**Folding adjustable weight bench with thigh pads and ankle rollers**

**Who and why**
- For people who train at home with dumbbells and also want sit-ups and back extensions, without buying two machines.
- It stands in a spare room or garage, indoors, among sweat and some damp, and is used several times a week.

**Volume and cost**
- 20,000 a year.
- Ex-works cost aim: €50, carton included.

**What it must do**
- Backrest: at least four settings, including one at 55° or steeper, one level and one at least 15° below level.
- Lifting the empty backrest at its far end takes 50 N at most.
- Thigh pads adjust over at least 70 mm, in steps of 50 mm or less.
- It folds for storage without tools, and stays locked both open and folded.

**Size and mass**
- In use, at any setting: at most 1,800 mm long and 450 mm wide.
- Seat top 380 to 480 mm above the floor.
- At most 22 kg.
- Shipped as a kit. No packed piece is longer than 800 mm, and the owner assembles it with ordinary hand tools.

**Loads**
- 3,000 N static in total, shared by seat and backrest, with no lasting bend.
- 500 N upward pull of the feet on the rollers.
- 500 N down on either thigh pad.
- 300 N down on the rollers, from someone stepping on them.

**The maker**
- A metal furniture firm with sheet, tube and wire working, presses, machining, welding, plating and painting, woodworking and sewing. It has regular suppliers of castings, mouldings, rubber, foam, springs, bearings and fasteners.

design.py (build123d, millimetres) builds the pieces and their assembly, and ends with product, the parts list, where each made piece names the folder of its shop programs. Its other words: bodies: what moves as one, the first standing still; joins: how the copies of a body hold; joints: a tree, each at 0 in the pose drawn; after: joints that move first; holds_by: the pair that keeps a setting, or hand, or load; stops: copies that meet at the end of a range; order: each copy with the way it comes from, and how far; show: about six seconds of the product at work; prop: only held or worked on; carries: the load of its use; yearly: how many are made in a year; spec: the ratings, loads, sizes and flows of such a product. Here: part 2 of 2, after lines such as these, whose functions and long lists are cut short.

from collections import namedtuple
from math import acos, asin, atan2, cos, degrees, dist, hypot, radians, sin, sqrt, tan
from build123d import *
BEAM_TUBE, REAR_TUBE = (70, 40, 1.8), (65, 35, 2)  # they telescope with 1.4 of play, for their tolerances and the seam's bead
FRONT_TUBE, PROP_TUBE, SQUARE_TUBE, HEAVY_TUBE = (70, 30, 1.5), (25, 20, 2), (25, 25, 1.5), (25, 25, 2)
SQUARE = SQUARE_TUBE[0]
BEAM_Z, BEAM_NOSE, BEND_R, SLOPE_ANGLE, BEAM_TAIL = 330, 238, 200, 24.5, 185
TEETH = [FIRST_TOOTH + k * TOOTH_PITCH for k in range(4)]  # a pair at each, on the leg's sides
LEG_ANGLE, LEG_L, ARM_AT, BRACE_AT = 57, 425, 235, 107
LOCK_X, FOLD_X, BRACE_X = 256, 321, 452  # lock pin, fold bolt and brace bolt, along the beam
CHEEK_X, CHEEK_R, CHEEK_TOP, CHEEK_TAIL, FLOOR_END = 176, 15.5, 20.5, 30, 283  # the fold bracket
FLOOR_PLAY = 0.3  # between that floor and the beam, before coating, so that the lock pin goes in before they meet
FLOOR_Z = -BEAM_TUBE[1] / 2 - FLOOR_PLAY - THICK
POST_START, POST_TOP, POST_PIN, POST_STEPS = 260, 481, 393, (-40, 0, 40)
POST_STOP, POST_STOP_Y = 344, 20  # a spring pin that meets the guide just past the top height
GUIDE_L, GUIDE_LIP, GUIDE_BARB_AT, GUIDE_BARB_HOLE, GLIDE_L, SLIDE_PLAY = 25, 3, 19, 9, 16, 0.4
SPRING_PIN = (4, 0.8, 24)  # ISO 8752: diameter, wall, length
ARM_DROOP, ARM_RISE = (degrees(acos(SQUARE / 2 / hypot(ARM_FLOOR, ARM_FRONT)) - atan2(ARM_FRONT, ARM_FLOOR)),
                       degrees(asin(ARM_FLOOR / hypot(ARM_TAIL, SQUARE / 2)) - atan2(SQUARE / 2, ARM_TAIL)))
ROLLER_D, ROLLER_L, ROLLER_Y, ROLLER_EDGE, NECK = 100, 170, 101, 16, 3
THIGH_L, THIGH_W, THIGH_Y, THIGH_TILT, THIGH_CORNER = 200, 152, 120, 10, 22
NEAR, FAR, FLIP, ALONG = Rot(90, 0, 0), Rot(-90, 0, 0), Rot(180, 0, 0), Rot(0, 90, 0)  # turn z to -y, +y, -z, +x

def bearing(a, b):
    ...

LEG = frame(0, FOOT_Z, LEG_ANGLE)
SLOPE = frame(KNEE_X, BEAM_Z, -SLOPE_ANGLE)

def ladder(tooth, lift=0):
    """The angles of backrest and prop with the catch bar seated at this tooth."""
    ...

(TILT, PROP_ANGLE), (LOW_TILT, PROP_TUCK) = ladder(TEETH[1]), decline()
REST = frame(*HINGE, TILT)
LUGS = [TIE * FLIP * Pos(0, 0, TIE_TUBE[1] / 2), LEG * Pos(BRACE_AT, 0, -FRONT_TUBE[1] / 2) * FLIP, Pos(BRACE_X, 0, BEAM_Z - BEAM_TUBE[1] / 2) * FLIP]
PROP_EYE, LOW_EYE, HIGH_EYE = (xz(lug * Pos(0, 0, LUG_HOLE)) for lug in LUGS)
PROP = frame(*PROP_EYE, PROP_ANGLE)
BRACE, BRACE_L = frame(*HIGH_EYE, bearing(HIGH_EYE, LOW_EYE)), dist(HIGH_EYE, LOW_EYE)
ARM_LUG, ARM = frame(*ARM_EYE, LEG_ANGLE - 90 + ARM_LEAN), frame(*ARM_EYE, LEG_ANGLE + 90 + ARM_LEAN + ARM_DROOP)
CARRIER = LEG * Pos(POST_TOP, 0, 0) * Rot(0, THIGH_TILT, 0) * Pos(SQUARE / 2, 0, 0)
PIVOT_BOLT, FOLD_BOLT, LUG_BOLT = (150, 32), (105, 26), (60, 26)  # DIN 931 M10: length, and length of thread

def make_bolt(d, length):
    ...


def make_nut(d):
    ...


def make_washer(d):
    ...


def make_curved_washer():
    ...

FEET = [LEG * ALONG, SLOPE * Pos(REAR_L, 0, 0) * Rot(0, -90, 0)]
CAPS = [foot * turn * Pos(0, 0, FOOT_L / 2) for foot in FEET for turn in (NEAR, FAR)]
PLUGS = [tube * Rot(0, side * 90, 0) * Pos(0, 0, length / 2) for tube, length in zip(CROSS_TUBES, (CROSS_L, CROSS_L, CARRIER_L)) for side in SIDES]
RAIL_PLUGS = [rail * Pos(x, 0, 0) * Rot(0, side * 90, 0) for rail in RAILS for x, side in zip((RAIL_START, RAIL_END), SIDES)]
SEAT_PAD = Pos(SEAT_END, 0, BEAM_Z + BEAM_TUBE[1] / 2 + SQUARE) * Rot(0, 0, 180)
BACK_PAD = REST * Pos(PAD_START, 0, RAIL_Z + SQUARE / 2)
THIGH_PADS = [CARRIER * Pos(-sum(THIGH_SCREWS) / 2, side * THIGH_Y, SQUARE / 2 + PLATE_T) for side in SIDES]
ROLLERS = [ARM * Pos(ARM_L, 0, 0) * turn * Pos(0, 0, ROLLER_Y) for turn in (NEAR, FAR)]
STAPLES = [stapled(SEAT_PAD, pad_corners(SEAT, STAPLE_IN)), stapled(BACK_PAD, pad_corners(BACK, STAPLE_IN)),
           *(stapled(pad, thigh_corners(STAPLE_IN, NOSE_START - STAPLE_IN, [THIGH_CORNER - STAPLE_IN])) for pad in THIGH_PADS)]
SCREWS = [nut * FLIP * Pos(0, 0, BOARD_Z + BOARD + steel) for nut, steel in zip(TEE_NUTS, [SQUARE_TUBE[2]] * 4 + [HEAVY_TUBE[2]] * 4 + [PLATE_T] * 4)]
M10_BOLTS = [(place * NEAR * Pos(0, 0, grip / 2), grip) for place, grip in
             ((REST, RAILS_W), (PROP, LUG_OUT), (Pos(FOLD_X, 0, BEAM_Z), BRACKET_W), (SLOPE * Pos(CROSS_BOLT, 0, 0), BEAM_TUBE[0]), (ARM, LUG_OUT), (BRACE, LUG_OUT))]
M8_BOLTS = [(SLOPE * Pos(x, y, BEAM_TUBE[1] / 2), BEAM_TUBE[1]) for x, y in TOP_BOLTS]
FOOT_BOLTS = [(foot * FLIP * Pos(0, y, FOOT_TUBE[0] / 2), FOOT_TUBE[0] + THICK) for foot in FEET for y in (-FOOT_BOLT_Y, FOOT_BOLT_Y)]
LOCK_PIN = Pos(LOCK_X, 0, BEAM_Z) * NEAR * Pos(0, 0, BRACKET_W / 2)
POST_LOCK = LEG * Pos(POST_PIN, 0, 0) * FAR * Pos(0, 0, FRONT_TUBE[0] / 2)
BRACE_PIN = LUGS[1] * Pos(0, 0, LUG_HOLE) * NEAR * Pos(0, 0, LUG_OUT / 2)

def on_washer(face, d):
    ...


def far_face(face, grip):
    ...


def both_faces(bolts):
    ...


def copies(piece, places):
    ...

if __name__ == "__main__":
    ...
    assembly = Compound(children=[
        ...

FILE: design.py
        *copies(make_bolt(8, 20), [on_washer(face, 8) for face in SCREWS[8:]]),  # Thigh screw
        *copies(make_washer(10), both_faces(M10_BOLTS)),  # Washer M10
        *copies(make_washer(8), both_faces(M8_BOLTS) + SCREWS[8:]),  # Washer M8
        *copies(make_curved_washer(), both_faces(FOOT_BOLTS)),  # Curved washer

        *copies(make_nut(10), [on_washer(far_face(*bolt), 10) for bolt in M10_BOLTS]),  # Nut M10
        *copies(make_nut(8), [on_washer(far_face(*bolt), 8) for bolt in M8_BOLTS + FOOT_BOLTS]),  # Nut M8
    ])


# ---- The product

def named(piece, *numbers):
    return [f"{piece}-{n}" for n in numbers]


def way(place, direction=(0, 0, 1)):
    return [round(v, 6) for v in (place * Pos(*direction)).position - place.position]


def point(place):
    return list(place.position)


def put(names, place=Pos(), direction=(0, 0, 1), travel=60):
    return {"put": [names] if isinstance(names, str) else names, "from": way(place, direction), "travel": travel}


def bolt_steps(bolt, washer, first, nut, face, grip):
    back = far_face(face, grip)
    return [put(f"{washer}-{first}", face, travel=20), put(bolt, face, travel=grip + 30), put(f"{washer}-{first + 1}", back, travel=30), put(nut, back, travel=30)]


def m10_steps(bolt, k):
    return bolt_steps(bolt, "Washer M10", 2 * k - 1, f"Nut M10-{k}", *M10_BOLTS[k - 1])


def m8_steps(bolt, k):
    return bolt_steps(bolt, "Washer M8", 2 * k - 1, f"Nut M8-{k}", *M8_BOLTS[k - 1])


def foot_steps(k):
    bolts = [step for n in (2 * k - 1, 2 * k) for step in bolt_steps(f"Foot bolt-{n}", "Curved washer", 2 * n - 1, f"Nut M8-{n + 2}", *FOOT_BOLTS[n - 1])]
    return [put(f"@foot {k}", FEET[k - 1] * FLIP), *bolts, *(put(f"Foot cap-{n}", CAPS[n - 1]) for n in (2 * k - 1, 2 * k))]


def plug_steps(kind, places, *numbers):
    return [put(f"{kind}-{n}", places[n - 1], travel=20) for n in numbers]


def screw_step(kind, face):
    return put(named(f"{kind} screw", 1, 2, 3, 4), face)


def pad_group(kind, k, place, nuts, row):
    first, thigh = sum(map(len, STAPLES[:row])) + 1, kind == "Thigh"
    return {"group": f"{kind} pad {k}", "steps": [
        {"put": [f"{kind} board-{k}"]}, put(named("Tee nut", *nuts), place, travel=20),
        put(f"{kind} cushion-{k}", place, (1, 0, 0) if thigh else (0, 0, 1), 200), put(f"{kind} face-{k}", place, (0, 1, 0) if thigh else (0, 0, 1), 160),
        put(f"{kind} border-{k}", place, (-1, 0, 0) if thigh else (0, 0, -1), 200), put(f"{kind} piping-{k}", place, (-1, 0, 0) if thigh else (0, 0, 1), 210),
        put(f"{kind} backing-{k}", place * FLIP),
        put(named("Staple", *range(first, first + len(STAPLES[row]))), place * FLIP, travel=15)]}


def roller_group(k):
    return {"group": f"roller {k}", "steps": [{"put": [f"Roller foam-{k}"]}, put(f"Roller end-{2 * k - 1}", ROLLERS[k - 1]),
                                              put(f"Roller end-{2 * k}", ROLLERS[k - 1] * FLIP), put(f"Roller sleeve-{k}", ROLLERS[k - 1], travel=ROLLER_L)]}


def members(*steps):
    """The copies that these steps put."""
    return [name for step in steps for name in (members(*step["steps"]) if "group" in step else step["put"]) if name[0] != "@"]


def made(names, material, finish):
    return {name: {"folder": name.lower().replace(" ", "_"), "material": material, "finish": finish} for name in names.split(", ")}


def bought(name, finish="zinc steel", **more):
    return {"bought": name, "finish": finish, **more}


def pivot_bolt(length, thread, finish="zinc steel"):
    """A hinge turns on its plain shank. The lock nut is run up to the washer and not tightened."""
    return bought(f"hexagon bolt DIN 931 M10 x {length}, class 8.8", finish, material="bolt steel 23MnB4", grams=round(11 + 0.6 * length),
                  threads=[{"male": True, "d": 10, "pitch": 1.5, "from": [0, 0, thread - length], "to": [0, 0, -length]}])


BEAM_STEPS = [{"put": ["Beam-1"]}, put(["Pivot tube-1", "Cross tube-1", "Cross tube-2"]), put("Lug-3", FLIP), *plug_steps("Plug", PLUGS, 1, 2, 3, 4)]
FOOT_GROUPS = [{"group": f"foot {k}", "steps": [{"put": [f"Foot-{k}"]}, put(named("Foot sleeve", 2 * k - 1, 2 * k), FEET[k - 1])]} for k in (1, 2)]
REAR_GROUP = {"group": "rear leg", "steps": [{"put": ["Rear leg-1"]}, put(named("Leg sleeve", 1, 2) + named("Tooth", *range(1, 9)), SLOPE),
                                             put("Saddle-2", FEET[1] * FLIP), *foot_steps(2)]}
FRONT_GROUP = {"group": "front leg", "steps": [{"put": ["Front leg-1"]}, put("Fold bracket-1", LEG * FLIP), put("Arm plate-1", LEG), put("Arm lug-1", LEG),
                                               put("Lug-2", LUGS[1]), put("Saddle-1", FEET[0] * FLIP), *foot_steps(1)]}
RAIL_STEPS = [{"put": ["Rail tie-1"]}, put("Lug-1", LUGS[0]), put("Rail-1", NEAR), put("Rail-2", FAR), put(named("Hinge eye", 1, 2), REST * FLIP),
              *plug_steps("Rail plug", RAIL_PLUGS, 1, 2, 3, 4)]
PROP_GROUP = {"group": "prop", "steps": [{"put": ["Prop-1"]}, put("Catch bar-1", PROP, (1, 0, 0)), put("Stud-1", PROP * FLIP)]}
ARM_GROUP = {"group": "roller arm", "steps": [{"put": ["Roller arm-1"]}, put("Axle-1", ARM, (1, 0, 0))]}
SEAT_GROUP, BACK_GROUP = pad_group("Seat", 1, SEAT_PAD, (1, 2, 3, 4), 0), pad_group("Back", 1, BACK_PAD, (5, 6, 7, 8), 1)
THIGH_GROUPS = [pad_group("Thigh", k, THIGH_PADS[k - 1], (2 * k + 7, 2 * k + 8), k + 1) for k in (1, 2)]
POST_GROUP = {"group": "post", "steps": [
    {"put": ["Post-1"]}, put("Carrier-1", CARRIER, (1, 0, 0)), put(named("Pad plate", 1, 2), CARRIER), *plug_steps("Plug", PLUGS, 5, 6),
    put("Guide-1", LEG, (-1, 0, 0), 190), put("Glide-1", LEG, (-1, 0, 0)), put(named("Spring pin", 1, 2), LEG),
    put(["@Thigh pad 1"], CARRIER), put(["@Thigh pad 2"], CARRIER), put(named("Washer M8", 5, 6, 7, 8), SCREWS[8], travel=10), screw_step("Thigh", SCREWS[8])]}
BACK_SCREWS = screw_step("Back", SCREWS[4])

# The bar clears the first tooth at 65 degrees; a little above that the back pad meets the seat.
HIGH_TILT, HIGH_PROP = ladder(TEETH[0] - 32)
BACK_LOW, BACK_HIGH = LOW_TILT - SLOPE_ANGLE - TILT, HIGH_TILT - TILT
PROP_LOW, PROP_FOLDED = HIGH_PROP - PROP_ANGLE - BACK_HIGH, PROP_TUCK + TILT - PROP_ANGLE
# With both pins out, the brace and the front leg fold under the beam. The lock pin then goes into the holes beside the fold bolt, and the leg traps the brace.
BRACE_FOLDED = -5.3 - bearing(HIGH_EYE, LOW_EYE)
# Open, the bracket's floor bears under the beam's nose. Folded, the lower edge of the floor's end meets the beam.
OPEN_STOP = -degrees(FLOOR_PLAY / (FOLD_X - BEAM_NOSE))
FOLD_STOP = 180 - degrees(atan2(-FLOOR_Z, FOLD_X - FLOOR_END) + asin(BEAM_TUBE[1] / 2 / hypot(FLOOR_Z, FOLD_X - FLOOR_END)))
POST_LOW = LEG_L + GUIDE_LIP - POST_TOP + (SQUARE / 2 - 2 * SQUARE_TUBE[2]) * sin(radians(THIGH_TILT))
POST_HIGH = LEG_L - GUIDE_L - POST_STOP - SPRING_PIN[0] / 2
ARM_RAISED = -ARM_DROOP - ARM_RISE
PULLED = 95


def hinge(name, on, place, swing, **more):
    return {"name": name, "type": "hinge", "on": on, "moves": name, "at": point(place), "axis": [0, -1, 0], "range": swing, **more}


def pin_slide(name, on, place):
    return {"name": name, "type": "slide", "on": on, "moves": name, "at": point(place), "axis": way(place), "range": [0, PULLED], "loose": True}

def setting(tooth, lift, seconds):
    """A move that brings the catch bar to this tooth."""
    tilt, prop = ladder(tooth, lift)
    return {"move": {"backrest": tilt - TILT, "prop": prop - PROP_ANGLE - tilt + TILT}, "seconds": seconds}


product = {
    "name": "Folding weight bench",
    "yearly": 20000,
    "pieces": {
        # Fold bracket, Lug and Arm lug are bent from the cold-forming grade of this steel, S355MC to EN 10149-2
        **made("Beam, Rear leg, Front leg, Rail, Prop, Roller arm, Fold bracket, Lug, Arm plate, Arm lug, Tooth, Pad plate, Brace", "structural steel S355", "black paint"),
        **made("Saddle, Foot, Cross tube, Carrier, Pivot tube, Hinge eye, Rail tie, Catch bar, Stud, Post, Axle, Leg sleeve, Foot sleeve", "mild steel S235", "black paint"),
        **made("Foot cap, Roller cap, Guide, Glide", "PP", "black plastic"),
        **made("Seat board, Back board, Thigh board", "plywood", "plywood"),
        **made("Seat cushion, Back cushion, Thigh cushion, Roller foam", "foam", "grey foam"),
        # The covers are PU leather on cloth
        **made("Seat face, Back face, Thigh face, Roller sleeve, Roller end", "leather", "#26262c leather"),
        **made("Seat border, Back border, Thigh border", "leather", "#eee22a leather"),

        **{f"{kind} piping": bought("upholstery piping 4 mm, PU leather on cord, off the roll", "#f6ee5a leather", material="leather") for kind in ("Seat", "Back", "Thigh")},
        **made("Seat backing, Back backing, Thigh backing", "fabric", "black fabric"),
        "Staple": bought("staple 80/8, crown 12.8 x leg 8, upholstery", material="zinc steel", grams=0.13),
        "Spring pin": bought("slotted spring pin ISO 8752 4 x 24, heavy duty, 11.24 kN", "oiled spring steel", material="spring steel", grams=1.5),
        "Tee nut": bought("tee nut M8 x 11, four prongs, steel", material="mild steel", grams=6.1, threads=[{"male": False, "d": 8, "pitch": 1.25, "from": [0, 0, -9.5], "to": [0, 0, 1.5]}]),
        **{name: bought("tube end plug or cap, plug for tube 25 x 25 x 1-2.5", "black plastic", material="polyethylene", grams=3.7) for name in ("Plug", "Rail plug")},
        "Lock pin": bought("detent pin 10 x 80, button head", "stainless steel", material="stainless steel 304", grams=70),
        "Post pin": bought("detent pin 10 x 75 with ring", "stainless steel", material="stainless steel 304", grams=60),
        "Brace pin": bought("detent pin 10 x 35 with ring", "stainless steel", material="stainless steel 304", grams=36),
        "Pivot bolt": pivot_bolt(*PIVOT_BOLT),
        "Prop bolt": pivot_bolt(*LUG_BOLT, "blackened steel"),
        "Fold bolt": pivot_bolt(*FOLD_BOLT),
        "Arm bolt": pivot_bolt(*LUG_BOLT),
        "Brace bolt": pivot_bolt(*LUG_BOLT, "blackened steel"),
        "Cross bolt": bought("ISO4017 M10x90"),
        "Top bolt": bought("ISO4017 M8x55", "blackened steel"),
        "Foot bolt": bought("ISO7380 M8x70"),
        # The pads' screws are bought with a locking patch on the thread
        "Seat screw": bought("ISO4762 M8x16"),
        "Back screw": bought("ISO4762 M8x16"),
        "Thigh screw": bought("ISO4017 M8x20"),
        "Washer M10": bought("ISO7089 M10"),
        "Washer M8": bought("ISO7089 M8"),
        "Curved washer": bought("curved washer M8 for round tube", material="mild steel", grams=2),
        "Nut M10": bought("ISO7040 M10"),
        "Nut M8": bought("ISO7040 M8"),
    },
    "bodies": {
        "frame": ["Beam-1"],
        "backrest": members(*RAIL_STEPS, BACK_GROUP, BACK_SCREWS, *m10_steps("Pivot bolt-1", 1), *m10_steps("Prop bolt-1", 2)),
        "prop": members(PROP_GROUP),
        "front leg": members(FRONT_GROUP, FOOT_GROUPS[0], *m10_steps("Fold bolt-1", 3), *m10_steps("Arm bolt-1", 5)) + ["Guide-1"],
        "brace": ["Brace-1"],
        "post": [name for name in members(POST_GROUP, *THIGH_GROUPS) if name != "Guide-1"],
        "roller arm": members(ARM_GROUP, roller_group(1), roller_group(2)) + named("Roller cap", 1, 2),
        "lock pin": ["Lock pin-1"], "post pin": ["Post pin-1"], "brace pin": ["Brace pin-1"],
    },
    "joins": [
        *([host, name, "weld"] for host, names in {  # MIG fillets
            "Beam-1": ["Pivot tube-1", "Cross tube-1", "Cross tube-2", "Lug-3"], "Front leg-1": ["Fold bracket-1", "Arm plate-1", "Lug-2", "Saddle-1"],
            "Rear leg-1": [*named("Tooth", *range(1, 9)), *named("Leg sleeve", 1, 2), "Saddle-2"], "Rail tie-1": ["Rail-1", "Rail-2", "Lug-1"],
            "Foot-1": named("Foot sleeve", 1, 2), "Foot-2": named("Foot sleeve", 3, 4), "Rail-1": ["Hinge eye-1"], "Rail-2": ["Hinge eye-2"],
            "Prop-1": ["Catch bar-1", "Stud-1"], "Carrier-1": ["Post-1", "Pad plate-1", "Pad plate-2"], "Roller arm-1": ["Axle-1"],
            "Arm plate-1": ["Arm lug-1"]}.items() for name in names),
        *([f"Foot cap-{n}", f"Foot-{(n + 1) // 2}", "snap"] for n in (1, 2, 3, 4)),
        *([name, "Axle-1", "snap"] for name in named("Roller cap", 1, 2)), ["Guide-1", "Front leg-1", "snap"],
        *([f"Plug-{n + 1}", ["Cross tube-1", "Cross tube-2", "Carrier-1"][n // 2], "press"] for n in range(len(PLUGS))),
        *([f"Rail plug-{n}", f"Rail-{(n + 1) // 2}", "press"] for n in (1, 2, 3, 4)),
        *([name, "Axle-1", "press"] for name in named("Roller foam", 1, 2)),
        ["Spring pin-1", "Post-1", "press"], ["Spring pin-1", "Glide-1", "press"], ["Spring pin-2", "Post-1", "press"],
        *([f"{kind} {a}-{k}", f"{kind} {b}-{k}", how] for kind, k in (("Seat", 1), ("Back", 1), ("Thigh", 1), ("Thigh", 2))
          for a, b, how in (("cushion", "board", "glue"), ("face", "border", "sew"), ("piping", "border", "sew"))),
        *([f"Roller end-{n}", f"Roller sleeve-{(n + 1) // 2}", "sew"] for n in (1, 2, 3, 4)),
    ],
    "joints": [
        hinge("backrest", "frame", REST, [BACK_LOW, BACK_HIGH], after={"prop": PROP_FOLDED}, holds_by=["Catch bar-1", "Tooth-3"]),
        hinge("prop", "backrest", PROP, [PROP_LOW, PROP_FOLDED], after={"backrest": BACK_HIGH}, holds_by=["Catch bar-1", "Tooth-3"]),
        pin_slide("lock pin", "front leg", LOCK_PIN), pin_slide("post pin", "front leg", POST_LOCK), pin_slide("brace pin", "front leg", BRACE_PIN),
        hinge("brace", "frame", BRACE, [0, BRACE_FOLDED], after={"brace pin": PULLED}, lifted=True, holds_by=["Brace pin-1", "Brace-1"]),
        hinge("front leg", "frame", Pos(FOLD_X, 0, BEAM_Z), [OPEN_STOP, FOLD_STOP], after={"lock pin": PULLED, "brace pin": PULLED, "brace": BRACE_FOLDED}, lifted=True, holds_by=["Lock pin-1", "Beam-1"]),
        {"name": "post", "type": "slide", "on": "front leg", "moves": "post", "at": point(LEG * Pos(LEG_L, 0, 0)), "axis": way(LEG, (1, 0, 0)),
         "range": [POST_LOW, POST_HIGH], "after": {"post pin": PULLED}, "holds_by": ["Post pin-1", "Post-1"]},
        hinge("roller arm", "front leg", ARM, [ARM_RAISED, 0], holds_by="load"),  # the feet take up its 4 degrees of play, and then its tail holds them
    ],
    "stops": [
        {"joint": "backrest", "at": BACK_LOW, "between": ["Stud-1", "Rear leg-1"]},
        {"joint": "prop", "at": PROP_FOLDED, "between": ["Catch bar-1", "Rail-1"]},
        {"joint": "front leg", "at": OPEN_STOP, "between": ["Fold bracket-1", "Beam-1"]},
        {"joint": "front leg", "at": FOLD_STOP, "between": ["Fold bracket-1", "Beam-1"]},
        {"joint": "post", "at": POST_LOW, "between": ["Carrier-1", "Guide-1"]},
        {"joint": "post", "at": POST_HIGH, "between": ["Spring pin-2", "Guide-1"]},
        {"joint": "roller arm", "at": 0, "between": ["Roller arm-1", "Arm lug-1"]},
        {"joint": "roller arm", "at": ARM_RAISED, "between": ["Roller arm-1", "Arm lug-1"]},
    ],
    "order": [
        *BEAM_STEPS, *FOOT_GROUPS,
        REAR_GROUP, put("@rear leg", SLOPE, (1, 0, 0), 140), *m10_steps("Cross bolt-1", 4), *m8_steps("Top bolt-1", 1), *m8_steps("Top bolt-2", 2),
        FRONT_GROUP, put("@front leg", Pos(), (-1, 0, 0), 120), *m10_steps("Fold bolt-1", 3), put("Lock pin-1", LOCK_PIN, travel=PULLED),
        put("Brace-1", BRACE), *m10_steps("Brace bolt-1", 6), put("Brace pin-1", BRACE_PIN),
        SEAT_GROUP, put("@Seat pad 1"), screw_step("Seat", SCREWS[0]),
        PROP_GROUP, {"group": "back frame", "steps": [*RAIL_STEPS, put("@prop", PROP, (1, 0, 0)), *m10_steps("Prop bolt-1", 2)]},
        put("@back frame"), *m10_steps("Pivot bolt-1", 1),
        BACK_GROUP, put("@Back pad 1", REST, (1, 0, 1)), BACK_SCREWS,
        *THIGH_GROUPS, POST_GROUP, put("@post", LEG, (1, 0, 0), 180), put("Post pin-1", POST_LOCK, travel=PULLED),
        ARM_GROUP, put("@roller arm", ARM, (1, 0, 0)), *m10_steps("Arm bolt-1", 5),
        *(step for k in (1, 2) for step in (roller_group(k), put(f"@roller {k}", ROLLERS[k - 1], travel=190), put(f"Roller cap-{k}", ROLLERS[k - 1]))),
    ],
    "show": [
        setting(TEETH[0] + 44, 2, 0.4), setting(TEETH[0] + 29, 23, 0.2), setting(TEETH[0] + 9, 23, 0.15), setting(TEETH[0] - 1, 14, 0.15), setting(TEETH[0], 0, 0.2),
        setting(TEETH[0] - 1, 14, 0.3), setting(TEETH[0] + 9, 23, 0.15), setting(TEETH[1], 45, 0.4), setting(TEETH[2], 45, 0.4), setting(TEETH[3] - 5, 45, 0.4), setting(TEETH[3], 0, 0.4),
        setting(TEETH[3] - 5, 45, 0.5), {"move": {"prop": PROP_FOLDED}, "seconds": 0.4}, {"move": {"backrest": BACK_LOW}, "seconds": 0.7},
        {"move": {"post pin": PULLED}, "seconds": 0.4},
        {"move": {"post": POST_STEPS[2]}, "seconds": 0.6},
        {"move": {"post pin": 0, "roller arm": ARM_RAISED}, "seconds": 0.5},
    ],
    "carries": [{"on": ["Seat board-1", "Back board-1"], "newtons": 3000}],  # it comes through cover and cushion
    "spec": {"size": [1550, 400, None], "grams": 18000, "loads": [  # feet hooked under the rollers, heels under them, hips on a thigh pad, a foot on the roller arm
        {"on": "Axle-1", "newtons": 500, "way": [0, 0, 1]}, {"on": "Axle-1", "newtons": 500, "way": way(LEG, (0, 0, 1))},
        {"on": "Thigh board-1", "newtons": 500, "way": [0, 0, -1]}, {"on": "Axle-1", "newtons": 300, "way": [0, 0, -1]}]},
}
